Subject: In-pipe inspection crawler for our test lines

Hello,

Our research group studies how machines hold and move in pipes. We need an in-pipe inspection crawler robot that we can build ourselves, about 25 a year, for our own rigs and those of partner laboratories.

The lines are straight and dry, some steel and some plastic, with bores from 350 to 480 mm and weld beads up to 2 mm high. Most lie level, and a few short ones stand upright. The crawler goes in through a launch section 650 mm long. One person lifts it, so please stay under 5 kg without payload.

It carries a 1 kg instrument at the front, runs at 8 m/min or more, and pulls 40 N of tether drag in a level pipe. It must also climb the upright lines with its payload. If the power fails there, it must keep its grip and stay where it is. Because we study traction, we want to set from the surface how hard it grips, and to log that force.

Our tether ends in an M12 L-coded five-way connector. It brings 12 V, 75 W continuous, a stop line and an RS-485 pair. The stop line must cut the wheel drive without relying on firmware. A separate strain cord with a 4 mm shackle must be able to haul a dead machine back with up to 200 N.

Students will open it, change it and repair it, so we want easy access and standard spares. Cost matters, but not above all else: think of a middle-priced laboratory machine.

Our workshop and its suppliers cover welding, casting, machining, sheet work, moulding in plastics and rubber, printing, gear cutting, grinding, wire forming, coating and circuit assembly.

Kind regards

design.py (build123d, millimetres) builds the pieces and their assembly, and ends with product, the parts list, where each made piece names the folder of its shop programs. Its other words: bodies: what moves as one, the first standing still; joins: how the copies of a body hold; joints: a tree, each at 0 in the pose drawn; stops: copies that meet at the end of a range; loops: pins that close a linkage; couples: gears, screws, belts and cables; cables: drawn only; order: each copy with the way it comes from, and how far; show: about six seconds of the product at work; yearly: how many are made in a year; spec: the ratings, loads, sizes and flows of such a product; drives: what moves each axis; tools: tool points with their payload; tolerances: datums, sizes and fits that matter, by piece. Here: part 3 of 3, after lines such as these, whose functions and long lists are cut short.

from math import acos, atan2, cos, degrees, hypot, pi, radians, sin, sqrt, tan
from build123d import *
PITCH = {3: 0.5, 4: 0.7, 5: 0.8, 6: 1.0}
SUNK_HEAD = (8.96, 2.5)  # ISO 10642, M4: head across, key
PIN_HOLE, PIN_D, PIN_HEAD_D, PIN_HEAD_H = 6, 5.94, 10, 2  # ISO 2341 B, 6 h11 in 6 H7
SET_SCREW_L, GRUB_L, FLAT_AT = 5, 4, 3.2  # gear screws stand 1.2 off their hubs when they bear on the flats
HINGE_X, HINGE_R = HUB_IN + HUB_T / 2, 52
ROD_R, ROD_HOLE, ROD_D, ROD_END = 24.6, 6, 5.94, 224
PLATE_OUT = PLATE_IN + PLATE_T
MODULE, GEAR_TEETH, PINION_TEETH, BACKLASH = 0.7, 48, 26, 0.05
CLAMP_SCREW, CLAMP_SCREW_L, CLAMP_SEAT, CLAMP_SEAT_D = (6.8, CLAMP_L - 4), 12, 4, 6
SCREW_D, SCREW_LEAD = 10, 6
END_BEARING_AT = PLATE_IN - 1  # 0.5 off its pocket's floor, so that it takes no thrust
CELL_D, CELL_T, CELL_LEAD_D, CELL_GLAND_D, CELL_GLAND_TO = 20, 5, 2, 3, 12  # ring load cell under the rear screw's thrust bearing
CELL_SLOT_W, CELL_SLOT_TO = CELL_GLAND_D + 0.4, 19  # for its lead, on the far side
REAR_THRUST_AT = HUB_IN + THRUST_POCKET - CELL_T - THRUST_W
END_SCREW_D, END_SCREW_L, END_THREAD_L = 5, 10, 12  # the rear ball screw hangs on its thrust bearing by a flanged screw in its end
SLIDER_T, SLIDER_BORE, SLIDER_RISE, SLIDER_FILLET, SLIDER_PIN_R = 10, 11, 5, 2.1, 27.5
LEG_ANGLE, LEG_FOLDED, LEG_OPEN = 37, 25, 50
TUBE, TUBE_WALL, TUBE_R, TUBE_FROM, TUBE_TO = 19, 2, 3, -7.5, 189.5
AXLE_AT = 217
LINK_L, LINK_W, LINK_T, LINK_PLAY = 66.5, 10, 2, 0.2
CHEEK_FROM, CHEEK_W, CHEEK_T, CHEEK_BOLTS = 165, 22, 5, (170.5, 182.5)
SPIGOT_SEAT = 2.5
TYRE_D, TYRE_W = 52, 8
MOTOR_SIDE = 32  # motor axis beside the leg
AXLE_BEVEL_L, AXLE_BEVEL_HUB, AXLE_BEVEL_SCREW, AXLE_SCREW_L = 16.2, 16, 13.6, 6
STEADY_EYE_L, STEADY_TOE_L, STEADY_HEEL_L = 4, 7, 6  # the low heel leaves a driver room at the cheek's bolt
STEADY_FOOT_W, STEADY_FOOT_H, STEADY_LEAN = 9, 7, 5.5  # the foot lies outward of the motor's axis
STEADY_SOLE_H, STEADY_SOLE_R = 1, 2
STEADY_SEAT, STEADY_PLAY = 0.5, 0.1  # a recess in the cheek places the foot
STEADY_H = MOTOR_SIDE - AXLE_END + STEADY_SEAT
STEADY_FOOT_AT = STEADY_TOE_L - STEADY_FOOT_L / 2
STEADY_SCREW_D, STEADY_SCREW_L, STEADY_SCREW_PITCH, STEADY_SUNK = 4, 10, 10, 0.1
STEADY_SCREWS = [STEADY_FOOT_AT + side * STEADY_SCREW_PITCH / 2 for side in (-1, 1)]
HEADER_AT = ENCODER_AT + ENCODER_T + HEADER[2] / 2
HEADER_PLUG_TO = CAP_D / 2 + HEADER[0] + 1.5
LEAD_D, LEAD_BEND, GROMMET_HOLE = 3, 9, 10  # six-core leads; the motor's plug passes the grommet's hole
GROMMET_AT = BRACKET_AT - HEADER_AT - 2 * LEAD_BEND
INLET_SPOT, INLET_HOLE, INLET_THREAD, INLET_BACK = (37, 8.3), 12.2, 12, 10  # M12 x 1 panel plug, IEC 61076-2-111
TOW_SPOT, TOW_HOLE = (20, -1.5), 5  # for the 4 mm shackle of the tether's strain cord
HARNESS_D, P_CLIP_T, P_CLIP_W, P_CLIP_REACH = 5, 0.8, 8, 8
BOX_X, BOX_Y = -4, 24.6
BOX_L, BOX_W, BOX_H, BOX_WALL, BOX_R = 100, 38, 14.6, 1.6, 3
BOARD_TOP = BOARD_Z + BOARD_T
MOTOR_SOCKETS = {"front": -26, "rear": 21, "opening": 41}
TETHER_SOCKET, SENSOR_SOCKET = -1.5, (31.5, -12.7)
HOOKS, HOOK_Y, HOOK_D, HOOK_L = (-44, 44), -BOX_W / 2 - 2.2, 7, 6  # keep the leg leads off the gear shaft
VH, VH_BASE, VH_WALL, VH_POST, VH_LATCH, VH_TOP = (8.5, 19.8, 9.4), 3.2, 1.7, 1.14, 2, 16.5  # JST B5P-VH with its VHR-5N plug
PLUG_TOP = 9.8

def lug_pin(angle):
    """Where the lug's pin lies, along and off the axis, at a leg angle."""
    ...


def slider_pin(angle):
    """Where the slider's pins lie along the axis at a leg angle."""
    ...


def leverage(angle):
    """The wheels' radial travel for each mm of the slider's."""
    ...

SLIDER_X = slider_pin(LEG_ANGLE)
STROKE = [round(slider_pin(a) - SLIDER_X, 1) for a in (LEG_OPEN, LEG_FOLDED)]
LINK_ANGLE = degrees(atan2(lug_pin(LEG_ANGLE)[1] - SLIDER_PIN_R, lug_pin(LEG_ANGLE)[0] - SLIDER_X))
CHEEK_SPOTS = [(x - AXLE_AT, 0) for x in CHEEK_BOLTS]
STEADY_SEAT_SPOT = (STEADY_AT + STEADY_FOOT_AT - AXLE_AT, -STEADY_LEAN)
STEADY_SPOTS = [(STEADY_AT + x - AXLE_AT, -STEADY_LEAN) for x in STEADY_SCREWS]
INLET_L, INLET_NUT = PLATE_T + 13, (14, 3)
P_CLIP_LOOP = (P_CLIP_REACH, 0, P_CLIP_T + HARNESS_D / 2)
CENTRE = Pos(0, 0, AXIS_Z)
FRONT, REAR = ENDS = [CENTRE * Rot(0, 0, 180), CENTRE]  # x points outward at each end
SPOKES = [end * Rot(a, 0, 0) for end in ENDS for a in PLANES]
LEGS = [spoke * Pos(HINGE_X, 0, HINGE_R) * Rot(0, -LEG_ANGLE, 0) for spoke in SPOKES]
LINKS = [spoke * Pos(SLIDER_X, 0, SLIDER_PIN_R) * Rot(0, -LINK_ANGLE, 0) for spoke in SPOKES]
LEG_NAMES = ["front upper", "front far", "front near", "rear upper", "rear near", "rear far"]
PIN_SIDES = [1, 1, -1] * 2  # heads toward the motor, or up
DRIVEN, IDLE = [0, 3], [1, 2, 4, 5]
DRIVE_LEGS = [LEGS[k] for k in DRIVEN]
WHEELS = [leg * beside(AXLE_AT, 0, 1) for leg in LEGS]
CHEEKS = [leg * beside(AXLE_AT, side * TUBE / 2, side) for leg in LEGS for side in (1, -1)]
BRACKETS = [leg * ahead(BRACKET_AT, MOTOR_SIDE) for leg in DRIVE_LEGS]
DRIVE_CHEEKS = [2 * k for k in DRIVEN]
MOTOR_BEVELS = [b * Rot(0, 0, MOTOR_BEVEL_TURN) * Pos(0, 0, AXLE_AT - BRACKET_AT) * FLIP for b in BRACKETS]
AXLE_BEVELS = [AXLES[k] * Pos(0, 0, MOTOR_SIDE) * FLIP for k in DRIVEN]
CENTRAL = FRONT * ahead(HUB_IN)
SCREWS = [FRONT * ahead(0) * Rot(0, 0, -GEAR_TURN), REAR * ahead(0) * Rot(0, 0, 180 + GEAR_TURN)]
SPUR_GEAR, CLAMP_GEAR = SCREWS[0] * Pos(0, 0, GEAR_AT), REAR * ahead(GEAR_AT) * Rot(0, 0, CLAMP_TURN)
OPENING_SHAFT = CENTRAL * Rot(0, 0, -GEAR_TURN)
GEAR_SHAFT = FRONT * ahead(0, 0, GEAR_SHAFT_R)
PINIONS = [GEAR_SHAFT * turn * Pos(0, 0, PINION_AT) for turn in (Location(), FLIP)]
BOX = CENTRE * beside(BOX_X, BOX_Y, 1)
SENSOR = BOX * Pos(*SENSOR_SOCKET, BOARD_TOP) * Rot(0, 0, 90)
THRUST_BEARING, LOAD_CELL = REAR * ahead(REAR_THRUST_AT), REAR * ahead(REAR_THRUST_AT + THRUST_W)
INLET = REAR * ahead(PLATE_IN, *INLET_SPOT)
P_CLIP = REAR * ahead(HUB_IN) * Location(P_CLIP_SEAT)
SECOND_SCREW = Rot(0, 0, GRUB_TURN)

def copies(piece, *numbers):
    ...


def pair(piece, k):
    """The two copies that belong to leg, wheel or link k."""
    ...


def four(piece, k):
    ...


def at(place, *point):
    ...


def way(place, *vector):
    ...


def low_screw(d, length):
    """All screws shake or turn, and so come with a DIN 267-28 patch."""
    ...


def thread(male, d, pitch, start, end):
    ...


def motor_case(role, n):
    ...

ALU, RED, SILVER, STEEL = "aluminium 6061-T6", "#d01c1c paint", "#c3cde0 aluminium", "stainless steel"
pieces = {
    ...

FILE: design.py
    "Wheel screw": low_screw(3, 14),
    "Tyre screw": low_screw(3, 12),
    "Motor screw": low_screw(3, 8),
    "Clip screw": low_screw(3, 8),
    "Bevel screw": low_screw(3, AXLE_SCREW_L),
    "Gear screw": low_screw(3, SET_SCREW_L),
    "End screw": {"bought": f"ISO 7380-2 flanged button-head socket screw M{END_SCREW_D}x{END_SCREW_L}, with locking patch", "material": "stainless steel 304", "finish": STEEL,
                  "threads": [thread(True, END_SCREW_D, PITCH[END_SCREW_D], (0, 0, 0), (0, 0, -END_SCREW_L))]},
    "Steady screw": {"bought": f"ISO 10642 countersunk socket screw M{STEADY_SCREW_D}x{STEADY_SCREW_L}, with locking patch", "material": "stainless steel 304", "finish": STEEL,
                     "threads": [thread(True, STEADY_SCREW_D, PITCH[STEADY_SCREW_D], (0, 0, (STEADY_SCREW_D - SUNK_HEAD[0]) / 2), (0, 0, -STEADY_SCREW_L))]},
    "Grub screw": {"bought": "ISO4026 M3x4", "finish": STEEL},  # set with medium thread locker
    "Cap nut": {"bought": "DIN1587 M6", "finish": STEEL},
    "Clamp screw": {"bought": f"ISO4762 M3x{CLAMP_SCREW_L}", "finish": STEEL},  # likewise; at 1.2 N m the hub holds over 3 N m, and carries 0.8
    "Slider nut": {"bought": "ISO4032 M4", "finish": STEEL},
    "Wheel nut": {"bought": "ISO4035 M3", "finish": STEEL},
    "Tyre nut": {"bought": "ISO4032 M3", "finish": STEEL},
    "Insert": {"bought": "INSERT M3x4"},
    "Lid screw": {"bought": "TAPPING 2.2x9.5", "finish": STEEL},
    "Grommet": {"bought": "split cable grommet 3 mm, for a 10 mm hole in 2 mm wall", "material": "rubber", "finish": "black rubber"},
    "Motor socket": {"bought": "JST B6B-XH-A socket, 6 ways, 3 A", "material": "PA6", "finish": "white plastic", "grams": 0.8},
    "Motor plug": {"bought": "JST XHP-6 keyed plug, 6 ways, 3 A", "material": "PA6", "finish": "white plastic", "grams": 0.8},
    "Sensor socket": {"bought": "JST B4B-XH-A socket, 4 ways, 3 A", "material": "PA6", "finish": "white plastic", "grams": 0.6},
    "Sensor plug": {"bought": "JST XHP-4 keyed plug, 4 ways, 3 A", "material": "PA6", "finish": "white plastic", "grams": 0.6},
    "Encoder plug": {"bought": "keyed plug, 1.5 mm pitch, 6 ways, 2.5 A", "material": "PA6", "finish": "white plastic", "grams": 0.2},
    "Tether socket": {"bought": "JST B5P-VH socket, 5 ways, 10 A", "material": "PA6", "finish": "white plastic", "grams": 1.8},
    "Tether plug": {"bought": "JST VHR-5N latching plug, 5 ways, 10 A", "material": "PA6", "finish": "white plastic", "grams": 2},
    "Tether inlet": {"bought": "M12 L-coded power inlet plug for panels, 5 ways, 12 V 12 A, with lead", "material": "brass C360", "finish": "nickel", "grams": 14,
                     "threads": [thread(True, INLET_THREAD, 1, (0, 0, 0), (0, 0, INLET_L))]},
    "Inlet nut": {"bought": "panel nut M12 x 1", "material": "brass C360", "finish": "nickel", "threads": [thread(False, INLET_THREAD, 1, (0, 0, 0), (0, 0, INLET_NUT[1]))]},
    "P-clip": {"bought": "P-clip for 5 mm cable, M3", "material": "PA6", "finish": "#303030 plastic"},
}
pieces["Rear ball screw"]["threads"] = [thread(False, END_SCREW_D, PITCH[END_SCREW_D], (0, 0, REAR_THRUST_AT), (0, 0, REAR_THRUST_AT + END_THREAD_L))]

END_NAMES = ("front", "rear")
TUBES = {**{k: f"Drive leg-{n + 1}" for n, k in enumerate(DRIVEN)}, **{k: f"Idler leg-{n + 1}" for n, k in enumerate(IDLE)}}
AXLE_COPIES = {k: tube.replace("leg", "axle") for k, tube in TUBES.items()}
TYRES = {**{k: f"Tyre-{n + 1}" for n, k in enumerate(DRIVEN)}, **{k: f"Idler tyre-{n + 1}" for n, k in enumerate(IDLE)}}
CHEEK_COPIES = {**{n: f"Drive cheek-{k + 1}" for k, n in enumerate(DRIVE_CHEEKS)},
                **{n: f"Cheek-{k + 1}" for k, n in enumerate(n for n in range(len(CHEEKS)) if n not in DRIVE_CHEEKS)}}
SHAFT_BEARINGS, END_BEARINGS = (1, 2), (3, 4)
TREAD = (HINGE_X + AXLE_AT * cos(radians(LEG_ANGLE)), 0, HINGE_R + AXLE_AT * sin(radians(LEG_ANGLE)) + TYRE_D / 2)  # where a tyre meets the pipe
LINK_SWING = sorted(round(degrees(atan2(lug_pin(a)[1] - SLIDER_PIN_R, lug_pin(a)[0] - slider_pin(a))) - LINK_ANGLE, 1) for a in (LEG_OPEN, LEG_FOLDED))


def put(names, place, vector, travel):
    return {"put": names, "from": way(place, *vector), "travel": travel}


def turning(*numbers):
    """What turns with the shaft, of these bearings."""
    return copies("Bearing inner ring", *numbers) + copies("Bearing cage", *numbers)


def rings(*numbers):
    return copies("Bearing outer ring", *numbers) + turning(*numbers)


def sealed(number):
    return [f"Sealed outer ring-{number}", f"Sealed inner ring-{number}"]


def pressed(number, shaft):
    return [f"Bearing inner ring-{number}", shaft, "press"]


def rod_clips(end, face):
    """The three circlips at one of the four faces of an end."""
    return copies("Rod circlip", *range(12 * end + 3 * face + 1, 12 * end + 3 * face + 4))


def stop_clips(end, folded):
    return copies("Stop circlip", *range(6 * end + 3 * folded + 1, 6 * end + 3 * folded + 4))


X, Y, Z, BACK_X, BACK_Y, BACK_Z = (1, 0, 0), (0, 1, 0), (0, 0, 1), (-1, 0, 0), (0, -1, 0), (0, 0, -1)
bodies = {
    "frame": ["Front hub-1"],
    "front screw": ["Front ball screw-1", "Spur gear-1", "Opening motor shaft-1", "Gear screw-5", "Thrust collar-1", "Motor key-1", "Gear key-1", "Collar key-1", *turning(END_BEARINGS[0])],
    "rear screw": ["Rear ball screw-1", "Clamp gear-1", "Clamp screw-1", "Thrust shaft washer-1", "End screw-1", *turning(END_BEARINGS[1])],
    "gear shaft": ["Gear shaft-1", *pair("Pinion", 0), *pair("Shaft circlip", 0), *pair("Gear screw", 0), *turning(*SHAFT_BEARINGS)],
}
joints = [{"name": "gear shaft", "type": "hinge", "on": "frame", "moves": "gear shaft", "at": at(GEAR_SHAFT), "axis": way(FRONT, *X)}]
joins = [["Neck bush-1", "Front hub-1", "press"], ["Bush-1", "Rear hub-1", "press"], ["Brake ring-1", "End plate-1", "glue"],
         ["Motor key-1", "Opening motor shaft-1", "press"], ["Gear key-1", "Front ball screw-1", "press"], ["Collar key-1", "Front ball screw-1", "press"],
         ["Thrust collar-1", "Front ball screw-1", "press"], ["Clamp gear-1", "Rear ball screw-1", "clamp"],
         ["Insert-1", "Driver box-1", "press"],  # knurled, and melted in
         *[[socket, "Driver board-1", "solder"] for socket in (*copies("Motor socket", 1, 2, 3), "Sensor socket-1", "Tether socket-1")],
         *[[f"Motor plug-{n}", f"Motor socket-{n}", "press"] for n in (1, 2, 3)],  # held by their friction locks, and pulled by hand
         ["Sensor plug-1", "Sensor socket-1", "press"],  # likewise
         *[[f"Encoder plug-{n + 1}", header, "press"] for n, header in enumerate([*pair("Wheel encoder header", 0), "Opening encoder header-1"])],  # likewise
         ["Tether plug-1", "Tether socket-1", "press"],  # its contacts grip the posts, and its latch locks it
         *[[clip, "Gear shaft-1", "snap"] for clip in pair("Shaft circlip", 0)],
         *[[f"Rod circlip-{n + 1}", f"Rod-{n % 3 + 1}", "snap"] for n in range(24)],
         *[[f"Stop circlip-{n + 1}", f"Rod-{n % 3 + 1}", "snap"] for n in range(12)]]
loops, stops = [], []
for e, (name, end) in enumerate(zip(END_NAMES, ENDS)):
    title = name.title()
    bodies[f"{name} slider"] = [f"Slider-{e + 1}", f"{title} ball nut-1", *four("Slider screw", e), *four("Slider nut", e)]
    joints += [{"name": f"{name} slider", "type": "slide", "on": "frame", "moves": f"{name} slider", "at": at(end, SLIDER_X, 0, 0), "axis": way(end, *X),
                "range": STROKE, "lifted": True},
               {"name": f"{name} screw", "type": "hinge", "on": "frame", "moves": f"{name} screw", "at": at(end, END_BEARING_AT, 0, 0), "axis": way(end, *X)}]
    stops += [{"joint": f"{name} slider", "at": STROKE[folded], "between": [f"Slider-{e + 1}", stop_clips(e, folded)[0]]} for folded in (0, 1)]
    joins += [pressed(SHAFT_BEARINGS[e], "Gear shaft-1"), pressed(END_BEARINGS[e], f"{title} ball screw-1")]
for k, (name, leg, link) in enumerate(zip(LEG_NAMES, LEGS, LINKS)):
    bodies[f"{name} leg"] = [TUBES[k], f"Lug-{k + 1}", CHEEK_COPIES[2 * k], CHEEK_COPIES[2 * k + 1],
                             *[c for piece in ("Spacer", "Leg bolt", "Cap nut", "Sealed outer ring") for c in pair(piece, k)]]
    bodies[f"{name} link"] = [*pair("Link plate", k), *pair("Link pin", k), *pair("Split pin", k + 3)]
    bodies[f"{name} wheel"] = [AXLE_COPIES[k], f"Wheel disc-{k + 1}", TYRES[k],
                               *[c for piece in ("Wheel flange", "Wheel screw", "Wheel nut", "Tyre screw", "Tyre nut", "Sealed inner ring") for c in pair(piece, k)]]
    joints += [{"name": f"{name} leg", "type": "hinge", "on": "frame", "moves": f"{name} leg", "at": at(leg), "axis": way(leg, *BACK_Y),
                "range": [LEG_FOLDED - LEG_ANGLE, LEG_OPEN - LEG_ANGLE]},
               {"name": f"{name} link", "type": "hinge", "on": f"{END_NAMES[k // 3]} slider", "moves": f"{name} link", "at": at(link), "axis": way(link, *BACK_Y),
                "range": LINK_SWING},
               {"name": f"{name} wheel", "type": "hinge", "on": f"{name} leg", "moves": f"{name} wheel", "at": at(WHEELS[k]), "axis": way(leg, *Y)}]
    loops.append({"between": [f"{name} link", f"{name} leg"], "at": at(link, LINK_L, 0, 0), "axis": way(link, *Y)})
    joins.append([f"Lug-{k + 1}", TUBES[k], "weld"])  # TIG fillet on both sides
    joins += [[TYRES[k], f"Wheel disc-{k + 1}", "overmould"], [f"Wheel disc-{k + 1}", AXLE_COPIES[k], "press"],
              *[[ring, AXLE_COPIES[k], "press"] for ring in pair("Sealed inner ring", k)], *[[spacer, TUBES[k], "press"] for spacer in pair("Spacer", k)]]
couples = [
    {"follows": "front screw", "drive": "front slider", "ratio": -360 / SCREW_LEAD, "between": ["Front ball screw-1", "Front ball nut-1"], "unit": True},
    {"follows": "gear shaft", "drive": "front screw", "ratio": -GEAR_TEETH / PINION_TEETH, "between": ["Pinion-1", "Spur gear-1"]},
    {"follows": "rear screw", "drive": "gear shaft", "ratio": PINION_TEETH / GEAR_TEETH, "between": ["Clamp gear-1", "Pinion-2"]},
    {"follows": "rear slider", "drive": "rear screw", "ratio": SCREW_LEAD / 360, "between": ["Rear ball nut-1", "Rear ball screw-1"], "unit": True},
]
WALL_FORCE, WEIGHT = 50, 54  # N: on each driven wheel, and of the robot with its payload


def slider_force(angle):
    """What the controller asks of both sliders together in a level pipe: 1400 N at 25 degrees, 700 at 37, 230 at 50."""
    return 2 * (3 * WALL_FORCE + WEIGHT) * leverage(angle)


# The opening motor gives 4.8 N m at 19 rpm and 2 A. With 700 N on each slider the screws take 1.6 N m of it, and the brake ring 1.1 to 2.2 (friction 0.15 to 0.3).
# The same thrust runs the screws back with 1.1 N m, so without power the ring and the gearhead's 0.6 N m hold the legs, down to a friction of 0.08.
# The microcontroller reads the rear screw's thrust from the load cell and runs the motor until it is half of slider_force(); it slows the wheels while the legs follow a change of bore.
# It also sets the bridge's limit by the leg angle, a third over what that force needs.
# Its zero is the folded stop, which it reaches in any pipe. The load cell doesn't feel that stop, so it folds the last 3 mm, and all the way if its count is lost,
# at a creep with the limit at 0.8 A. The stop button leaves it running, and it saves its count when the supply dips.
drives = [{"joint": "front slider", "by": ["Opening gearhead-1", "Opening motor shaft-1"], "rated": round(slider_force(LEG_FOLDED), -2), "peak": 1500, "speed": 1.9}]
for e, k in enumerate(DRIVEN):
    name, motor, n = LEG_NAMES[k], f"{END_NAMES[e]} wheel motor", e + 1
    bodies[f"{name} leg"] += [f"Motor bracket-{n}", f"Bracket dowel-{n}", f"Motor rest-{n}", f"Grommet-{n}", f"Encoder plug-{n}", *motor_case("Wheel", n),
                              *four("Motor screw", e), *pair("Leg bolt", 6 + e), *pair("Cap nut", 6 + e), f"Steady-{n}", f"Steady bush-{n}", *pair("Steady screw", e)]
    bodies[f"{name} wheel"] += [f"Axle bevel-{n}", f"Bevel screw-{n}", f"Grub screw-{n + 2}", f"Shaft circlip-{n + 2}"]
    bodies[motor] = [f"Wheel motor shaft-{n}", f"Bevel sleeve-{n}", f"Motor bevel-{n}", f"Cross pin-{n}", f"Gear screw-{n + 2}", f"Grub screw-{n}"]
    joints.append({"name": motor, "type": "hinge", "on": f"{name} leg", "moves": motor, "at": at(BRACKETS[e]), "axis": way(LEGS[k], *X)})
    joins += [[f"Grommet-{n}", TUBES[k], "snap"], [f"Motor rest-{n}", TUBES[k], "press"], [f"Steady bush-{n}", f"Steady-{n}", "press"],
              [f"Bevel sleeve-{n}", f"Wheel motor shaft-{n}", "glue"],  # retaining compound, so that the long hub can't rock
              [f"Shaft circlip-{n + 2}", AXLE_COPIES[k], "snap"], [f"Cross pin-{n}", f"Motor bevel-{n}", "press"], [f"Cross pin-{n}", f"Bevel sleeve-{n}", "press"]]
    couples.append({"follows": motor, "drive": f"{name} wheel", "ratio": -1, "between": [f"Motor bevel-{n}", f"Axle bevel-{n}"]})
    # 1.6 N m at 57 rpm, less the loss in the bevels and the steady's bush
    drives.append({"joint": f"{name} wheel", "by": [f"Wheel gearhead-{n}", f"Wheel motor shaft-{n}"], "rated": 1.5, "peak": 1.9, "speed": 342})


def pinion_steps(e):
    end, n = ENDS[e], e + 1
    return [put(rings(SHAFT_BEARINGS[e]), end, X, 160), put([f"Pinion-{n}"], end, X, 160), put([f"Gear screw-{n}"], PINIONS[e], X, 30), put([f"Shaft circlip-{n}"], end, X, 10)]


def screw_steps(e):
    """Built up aside, where the screw's inner end stands on the press's anvil. The slider goes first, as the bearing doesn't pass its bore."""
    end, title = ENDS[e], END_NAMES[e].title()
    steps = [{"put": [f"{title} ball screw-1", f"{title} ball nut-1"]}, put([f"Slider-{e + 1}"], end, X, 60),
             put(four("Slider screw", e), end, X, 25), put(four("Slider nut", e), end, BACK_X, 35)]
    if end is FRONT:
        steps += [put(["Gear key-1", "Collar key-1"], SCREWS[0], BACK_X, 10), put(["Thrust collar-1"], end, X, 25)]
    return steps + [put(rings(END_BEARINGS[e]), end, X, 10)]


def plate_steps(e, plate):
    end = ENDS[e]
    return [put(stop_clips(e, 1), end, X, 30), put(rod_clips(e, 2), end, X, 15), put([plate], end, X, 20), put(rod_clips(e, 3), end, X, 10)]


def frame_steps():
    """From the rear hub forward: the rear screw is hung in it before the opening motor shuts its pocket."""
    motor = [{"put": [*motor_case("Opening", 1), "Opening motor shaft-1"]}, put(["Motor key-1"], OPENING_SHAFT, BACK_X, 10)]
    front_hub = [
        {"put": ["Front hub-1"]}, put(["Neck bush-1"], FRONT, X, 15),
        {"group": "opening motor", "steps": motor}, put(["@opening motor"], REAR, X, 40),
        put(four("Hub screw", 0), FRONT, X, 25), put(["Encoder plug-3"], CENTRAL, X, 15),
    ]
    steps = [
        {"put": ["Rear hub-1"]},
        put(["Bush-1"], REAR, X, 10),
        put(copies("Rod", 1, 2, 3), FRONT, X, 2 * ROD_END),
        put(rod_clips(1, 0), FRONT, X, 300),
        put(rod_clips(1, 1), REAR, X, 160),
        {"group": "gear shaft", "steps": [{"put": ["Gear shaft-1"]}, *pinion_steps(1)]},
        put(["@gear shaft"], REAR, X, 200),
        put(stop_clips(1, 0), REAR, X, 100),
        {"group": "rear screw", "steps": [*screw_steps(1), put(["Clamp gear-1"], REAR, BACK_X, 45)]},
        put(["@rear screw"], REAR, X, 170),
        put(["Load cell-1"], REAR, BACK_X, 20),
        put(["Thrust shaft washer-1", "Thrust housing washer-1"], REAR, BACK_X, 15),
        put(["End screw-1"], REAR, BACK_X, 15),  # the ball screw is held in soft jaws meanwhile
        put(rod_clips(0, 0), FRONT, X, 170),
        {"group": "front hub", "steps": front_hub},
        put(["@front hub"], FRONT, X, 300),
        put(rod_clips(0, 1), FRONT, X, 160),
        *pinion_steps(0),
        put(["Spur gear-1"], FRONT, X, 160),
        put(stop_clips(0, 0), FRONT, X, 100),
        {"group": "front screw", "steps": screw_steps(0)},
        put(["@front screw"], FRONT, X, 160),
        put(["Gear screw-5"], SPUR_GEAR, X, 40),
        {"group": "lined plate", "steps": [{"put": ["End plate-1"]}, put(["Brake ring-1"], FRONT, BACK_X, 10)]},
        *plate_steps(0, "@lined plate"),
        *plate_steps(1, "Tail plate-1"),
    ]
    steps += [put(["Tether inlet-1"], REAR, BACK_X, 20), put(["Inlet nut-1"], REAR, X, 20), put(["P-clip-1"], P_CLIP, Z, 15), put(["Clip screw-1"], P_CLIP, Z, 15)]
    box = [
        {"put": ["Driver box-1"]}, put(["Insert-1"], FRONT, X, 10),
        {"group": "board", "steps": [{"put": ["Driver board-1"]}, put([*copies("Motor socket", 1, 2, 3), "Sensor socket-1", "Tether socket-1"], BOX, Z, 10)]},
        put(["@board"], BOX, Z, 20), put(["Box lid-1"], BOX, Z, 20), put(four("Lid screw", 0), BOX, Z, 20),
    ]
    return steps + [{"group": "box", "steps": box}, put(["@box"], BOX, Z, 50),
                    put(["Hub screw-5"], FRONT, X, 25), put(["Hub screw-6"], REAR, X, 25)]


def drive_cheek_steps(e):
    leg, n = DRIVE_LEGS[e], e + 1
    bushed = [{"put": [f"Steady-{n}"]}, put([f"Steady bush-{n}"], leg, X, 15)]
    return [{"put": [f"Drive cheek-{n}"]}, {"group": f"{END_NAMES[e]} steady", "steps": bushed}, put([f"@{END_NAMES[e]} steady"], leg, Y, 10), put(pair("Steady screw", e), leg, BACK_Y, 15)]


def leg_steps(k):
    name, leg, side, n = LEG_NAMES[k], LEGS[k], PIN_SIDES[k], k + 1
    outer, inner = 2 * k + 1, 2 * k + 2
    wheel = [
        {"put": [f"Wheel disc-{n}"]}, put([TYRES[k]], leg, Y, 10),  # in its mould
        put([AXLE_COPIES[k]], leg, Y, 30), put([f"Wheel flange-{outer}"], leg, Y, 30), put([f"Wheel flange-{inner}"], leg, BACK_Y, 20),
        put(pair("Wheel screw", k) + pair("Tyre screw", k), leg, Y, 20), put(pair("Wheel nut", k) + pair("Tyre nut", k), leg, BACK_Y, 15),
        put(sealed(outer), leg, Y, 25), put(sealed(inner), leg, BACK_Y, 25),
    ]
    steps = [{"put": [TUBES[k]]}, put([f"Lug-{n}"], leg, BACK_Z, 10)]
    last_cheek = [put([CHEEK_COPIES[2 * k]], leg, Y, 25)]
    if k in DRIVEN:
        steps.append(put([f"{piece}-{DRIVEN.index(k) + 1}" for piece in ("Grommet", "Motor rest")], leg, Y, 10))
        last_cheek = [{"group": f"{name} cheek", "steps": drive_cheek_steps(DRIVEN.index(k))}, put([f"@{name} cheek"], leg, Y, 25)]
    steps += [put(pair("Spacer", k), leg, Y, 30), put([CHEEK_COPIES[2 * k + 1]], leg, BACK_Y, 10), {"group": f"{name} wheel", "steps": wheel}, put([f"@{name} wheel"], leg, Y, 30),
              *last_cheek, put(pair("Leg bolt", k), leg, Y, 40), put(pair("Cap nut", k), leg, BACK_Y, 15)]
    return [
        {"group": f"{name} leg", "steps": steps}, put([f"@{name} leg"], SPOKES[k], Z, 30),
        put([f"Hinge pin-{n}"], leg, (0, side, 0), 40), {"put": [f"Split pin-{n}"], "in_place": "opened"},
        put([f"Link plate-{outer}"], leg, Y, 8), put([f"Link plate-{inner}"], leg, BACK_Y, 8),
        put(pair("Link pin", k), leg, (0, side, 0), 14), {"put": pair("Split pin", k + 3), "in_place": "opened"},
    ]


def drive_steps(e):
    leg, n, name = DRIVE_LEGS[e], e + 1, f"{END_NAMES[e]} drive"
    drive = [{"put": [f"Motor bracket-{n}"]}, put([*motor_case("Wheel", n), f"Wheel motor shaft-{n}"], leg, BACK_X, 50), put(four("Motor screw", e), leg, X, 12)]
    return [put([f"Shaft circlip-{n + 2}"], leg, Y, 15), put([f"Axle bevel-{n}"], leg, Y, 15),
            put([f"Bevel screw-{n}"], AXLE_BEVELS[e], X, 10), put([f"Grub screw-{n + 2}"], AXLE_BEVELS[e] * SECOND_SCREW, X, 10),
            put([f"Motor bevel-{n}"], leg, Y, 20), put([f"Bevel sleeve-{n}"], leg, BACK_X, 25),
            put([f"Cross pin-{n}"], MOTOR_BEVELS[e], Y, 20),  # with pin pliers, which back the hub
            {"group": name, "steps": drive}, {"put": [f"@{name}"], "path": [way(leg, -15, 0, 0), way(leg, 0, 40, 0)]}, put([f"Bracket dowel-{n}"], leg, Z, 35),
            put(pair("Leg bolt", 6 + e), leg, Z, 40), put(pair("Cap nut", 6 + e), leg, BACK_Z, 15),
            # The sleeve is locked with the bevel's hub on the bush's flange, and the motor's shaft drawn out to the end of its play.
            put([f"Gear screw-{n + 2}"], MOTOR_BEVELS[e], X, 10), put([f"Grub screw-{n}"], MOTOR_BEVELS[e] * SECOND_SCREW, X, 10), put([f"Encoder plug-{n}"], leg, Y, 15)]


def through(body, place, *stations):
    return [[body, at(place, *point), way(place, *heading)] for point, heading in stations]


def lead(stations, d=LEAD_D):
    return {"d": d, "finish": "black rubber", "through": stations}


def into_plug(socket):
    return through("frame", BOX, ((MOTOR_SOCKETS[socket], 0, BOARD_TOP + PLUG_TOP), BACK_Z))


def leg_lead(e, *over_the_lid):
    """From the motor's header round its cap, through the grommet, over the hinge pin, and with a loop to its hook on the box."""
    body, leg, r, side = f"{LEG_NAMES[DRIVEN[e]]} leg", DRIVE_LEGS[e], LEAD_BEND, 2 * e - 1
    plug, over_pin = MOTOR_SIDE + HEADER_PLUG_TO, (TUBE / 2 - TUBE_WALL + PIN_HOLE / 2) / 2
    on_leg = through(body, leg, ((GROMMET_AT + 2 * r, plug, 0), Y), ((GROMMET_AT + r, plug + r, 0), BACK_X), ((GROMMET_AT, plug, 0), BACK_Y), ((GROMMET_AT, 6.5, 0), BACK_Y),
                     ((GROMMET_AT - 10, -3.5, 2), (-1, 0, 0.3)), ((3, -1.5, over_pin), BACK_X), ((TUBE_FROM, 0, over_pin), BACK_X))
    loop = through("frame", CENTRE, ((side * 46, 4, 40), (-side * 0.3, 0.4, -0.9)))
    hooked = through("frame", BOX, ((HOOKS[e], HOOK_Y, 0), Z), ((HOOKS[e], HOOK_Y, BOX_H), Z), *over_the_lid)
    return lead(on_leg + loop + hooked + into_plug(END_NAMES[e]))


product = {
    "name": "Six-legged in-pipe inspection crawler",
    "yearly": 25,
    "pieces": pieces,
    "bodies": bodies,
    "joins": joins,
    "joints": joints,
    "stops": stops,
    "loops": loops,
    "couples": couples,
    "drives": drives,
    "tools": [{"on": "End plate-1", "at": at(FRONT, PLATE_OUT, 0, 0), "payload_kg": 1}],  # a camera with its own cable, screwed to the plate's three M3 threads

    # Rails: 12 V, 10 A from the surface station, by the tether, the tether inlet and its five-core lead, to the tether socket and an 8 A fuse on the board;
    #        the motor rail, 12 V, 7 A at most, from there through stop relay K1 (12 A at 24 V DC) and a 2.5 A fuse for each bridge;
    #        5 V, 0.1 A from the board's regulator for the microcontroller, the RS-485 transceiver, the comparators, the three encoders and the load cell;
    #        12 V, 50 mA through the station's latching stop button and a core of its own, for the coils of K1 and K2.
    # Front and rear wheel motors (1.9 ohm, 6.3 A stalled): H-bridges on gate drivers U3 and U4, which comparators U8 chop at 2.5 A without firmware, by the first and second lead.
    # Opening motor (the same): the H-bridge on U5, chopped at 2 A, or lower as the microcontroller sets it, by the third lead.
    # Each lead has six cores: two for the motor, 5 V, ground, and encoder channels A and B to the microcontroller. Each bridge reports its current to an analogue input.
    # Load cell: amplifier U7 and an analogue input, by its own four-core lead to the sensor socket.
    # The stop button, or a lost supply, drops K1, which cuts the motor rail; the microcontroller reads that rail to find a welded contact.
    # K2 drops too, and puts 6.2 ohm across each wheel motor (1.9 A at most). The brake ring keeps the wall force, so in a riser the tyres hold with 82 N against 54.
    # The wheel motors have no holding brakes: there the robot creeps down against those resistors, at about 55 mm/s.
    # The motors are open, for dry pipes only. The surface station and its tether are left out.
    # The motor leads have 0.25 mm2 motor cores and a plug at each end; the inlet's lead has 0.75 mm2 supply cores
    "cables": [
        leg_lead(0, ((-35, -10.5, 30), (0.65, 0.76, 0))),
        leg_lead(1, ((32.5, -10.5, 31), (-0.74, 0.67, 0))),
        lead(through("frame", CENTRAL, ((HEADER_PLUG_TO, 0, -HEADER_AT), X), ((HEADER_PLUG_TO + LEAD_BEND, -LEAD_BEND, -HEADER_AT), BACK_Y),
                     ((HEADER_PLUG_TO, -2 * LEAD_BEND, -HEADER_AT - 1), BACK_X), ((-BOX_Y - BOX_H, -2 * LEAD_BEND, -HEADER_AT - 1), BACK_X))
             + through("frame", BOX, ((49, 9, 28), (-0.65, -0.76, 0))) + into_plug("opening")),
        lead(through("frame", LOAD_CELL, ((CELL_GLAND_TO, 0, CELL_T / 2), X), ((CELL_SLOT_TO, 0, CELL_T / 2 - 7), BACK_Z), ((BOX_Y + 2, 0, CELL_T / 2 - 16), X))
             + through("frame", BOX, ((59, 0, 12), Z), ((48, -4, 22), (-0.9, -0.4, 0.15)), ((38, -9.5, 24.5), (-0.9, -0.43, 0)))
             + through("frame", SENSOR, ((0, 0, PLUG_TOP), BACK_Z)), CELL_LEAD_D),
        lead(through("frame", INLET, ((0, 0, -INLET_BACK), BACK_Z))
             + through("frame", P_CLIP * Pos(P_CLIP_LOOP), ((0, P_CLIP_W / 2, 0), BACK_Y), ((0, -P_CLIP_W / 2, 0), BACK_Y))
             + through("frame", BOX, ((52, -11, 19), (-0.55, 0.15, 0.82)), ((26, -2, 41), (-1, 0.25, 0)), ((TETHER_SOCKET + 16, 0, 41), BACK_X), ((TETHER_SOCKET, 0, BOARD_TOP + VH_TOP), BACK_Z)), HARNESS_D),
    ],
    "order": [*frame_steps(), *[step for k in range(6) for step in leg_steps(k)], *drive_steps(0), *drive_steps(1),
              put([*copies("Motor plug", 1, 2, 3), "Sensor plug-1", "Tether plug-1"], BOX, Z, 15),
              # Timing, in a gauge tube: the motor opens the front legs to the wall, which takes up their play; the rear screw is turned by hand until its wheels touch too.
              put(["Clamp screw-1"], CLAMP_GEAR, Y, 40)],
    "show": [
        {"move": {"front slider": STROKE[1]}, "seconds": 1},
        {"move": {"front slider": 0}, "seconds": 1},
        {"move": {f"{name} wheel": 720 if k >= 3 else -720 for k, name in enumerate(LEG_NAMES)}, "seconds": 2, "steady": True},
        {"move": {"front slider": STROKE[0]}, "seconds": 1.2},
        {"move": {f"{name} wheel": 0 for name in LEG_NAMES}, "seconds": 1.5, "steady": True},
        {"move": {"front slider": 0}, "seconds": 1},
    ],
    # These keep the steady's bush in line with the gearmotor's shaft.
    "tolerances": {
        "Steady": {"general": "ISO 2768-mK", "datums": [[-STEADY_H, STEADY_LEAN, STEADY_FOOT_AT], [STEADY_SOLE_H / 2 - STEADY_H, STEADY_LEAN + STEADY_FOOT_W / 2, STEADY_FOOT_AT]],
                   "features": [{"at": [0, 0, -STEADY_EYE_L / 2], "size": "H7", "position": 0.05},
                                *[{"at": [STEADY_FOOT_H / 2 - STEADY_H, STEADY_LEAN, z], "position": 0.1} for z in STEADY_SCREWS]]},
        "Drive cheek": {"general": "ISO 2768-mK", "datums": [[sum(CHEEK_BOLTS) / 2 - AXLE_AT, 0, 0], *[[x, y, SPIGOT_SEAT / 2] for x, y in CHEEK_SPOTS]],
                        "features": [{"at": [*STEADY_SEAT_SPOT, CHEEK_T - STEADY_SEAT], "place": 0.05},
                                     *[{"at": [x, y, CHEEK_T - 2 * STEADY_SEAT], "position": 0.1} for x, y in STEADY_SPOTS]]},
    },
    "spec": {
        "grams": 4500,
        "volts": 12,
        "watts": 75,
        "loads": [*[{"on": TYRES[k], "newtons": WALL_FORCE + (k in IDLE) * WEIGHT / 2, "way": way(spoke, *BACK_Z), "at": at(spoke, *TREAD)}
                    for k, spoke in enumerate(SPOKES)],  # the pipe's wall; the lower wheels carry weight and payload too
                  {"on": "Tail plate-1", "newtons": 200, "way": way(REAR, *X), "at": at(REAR, PLATE_OUT, *TOW_SPOT)}],  # hauling a dead robot back
    },
}
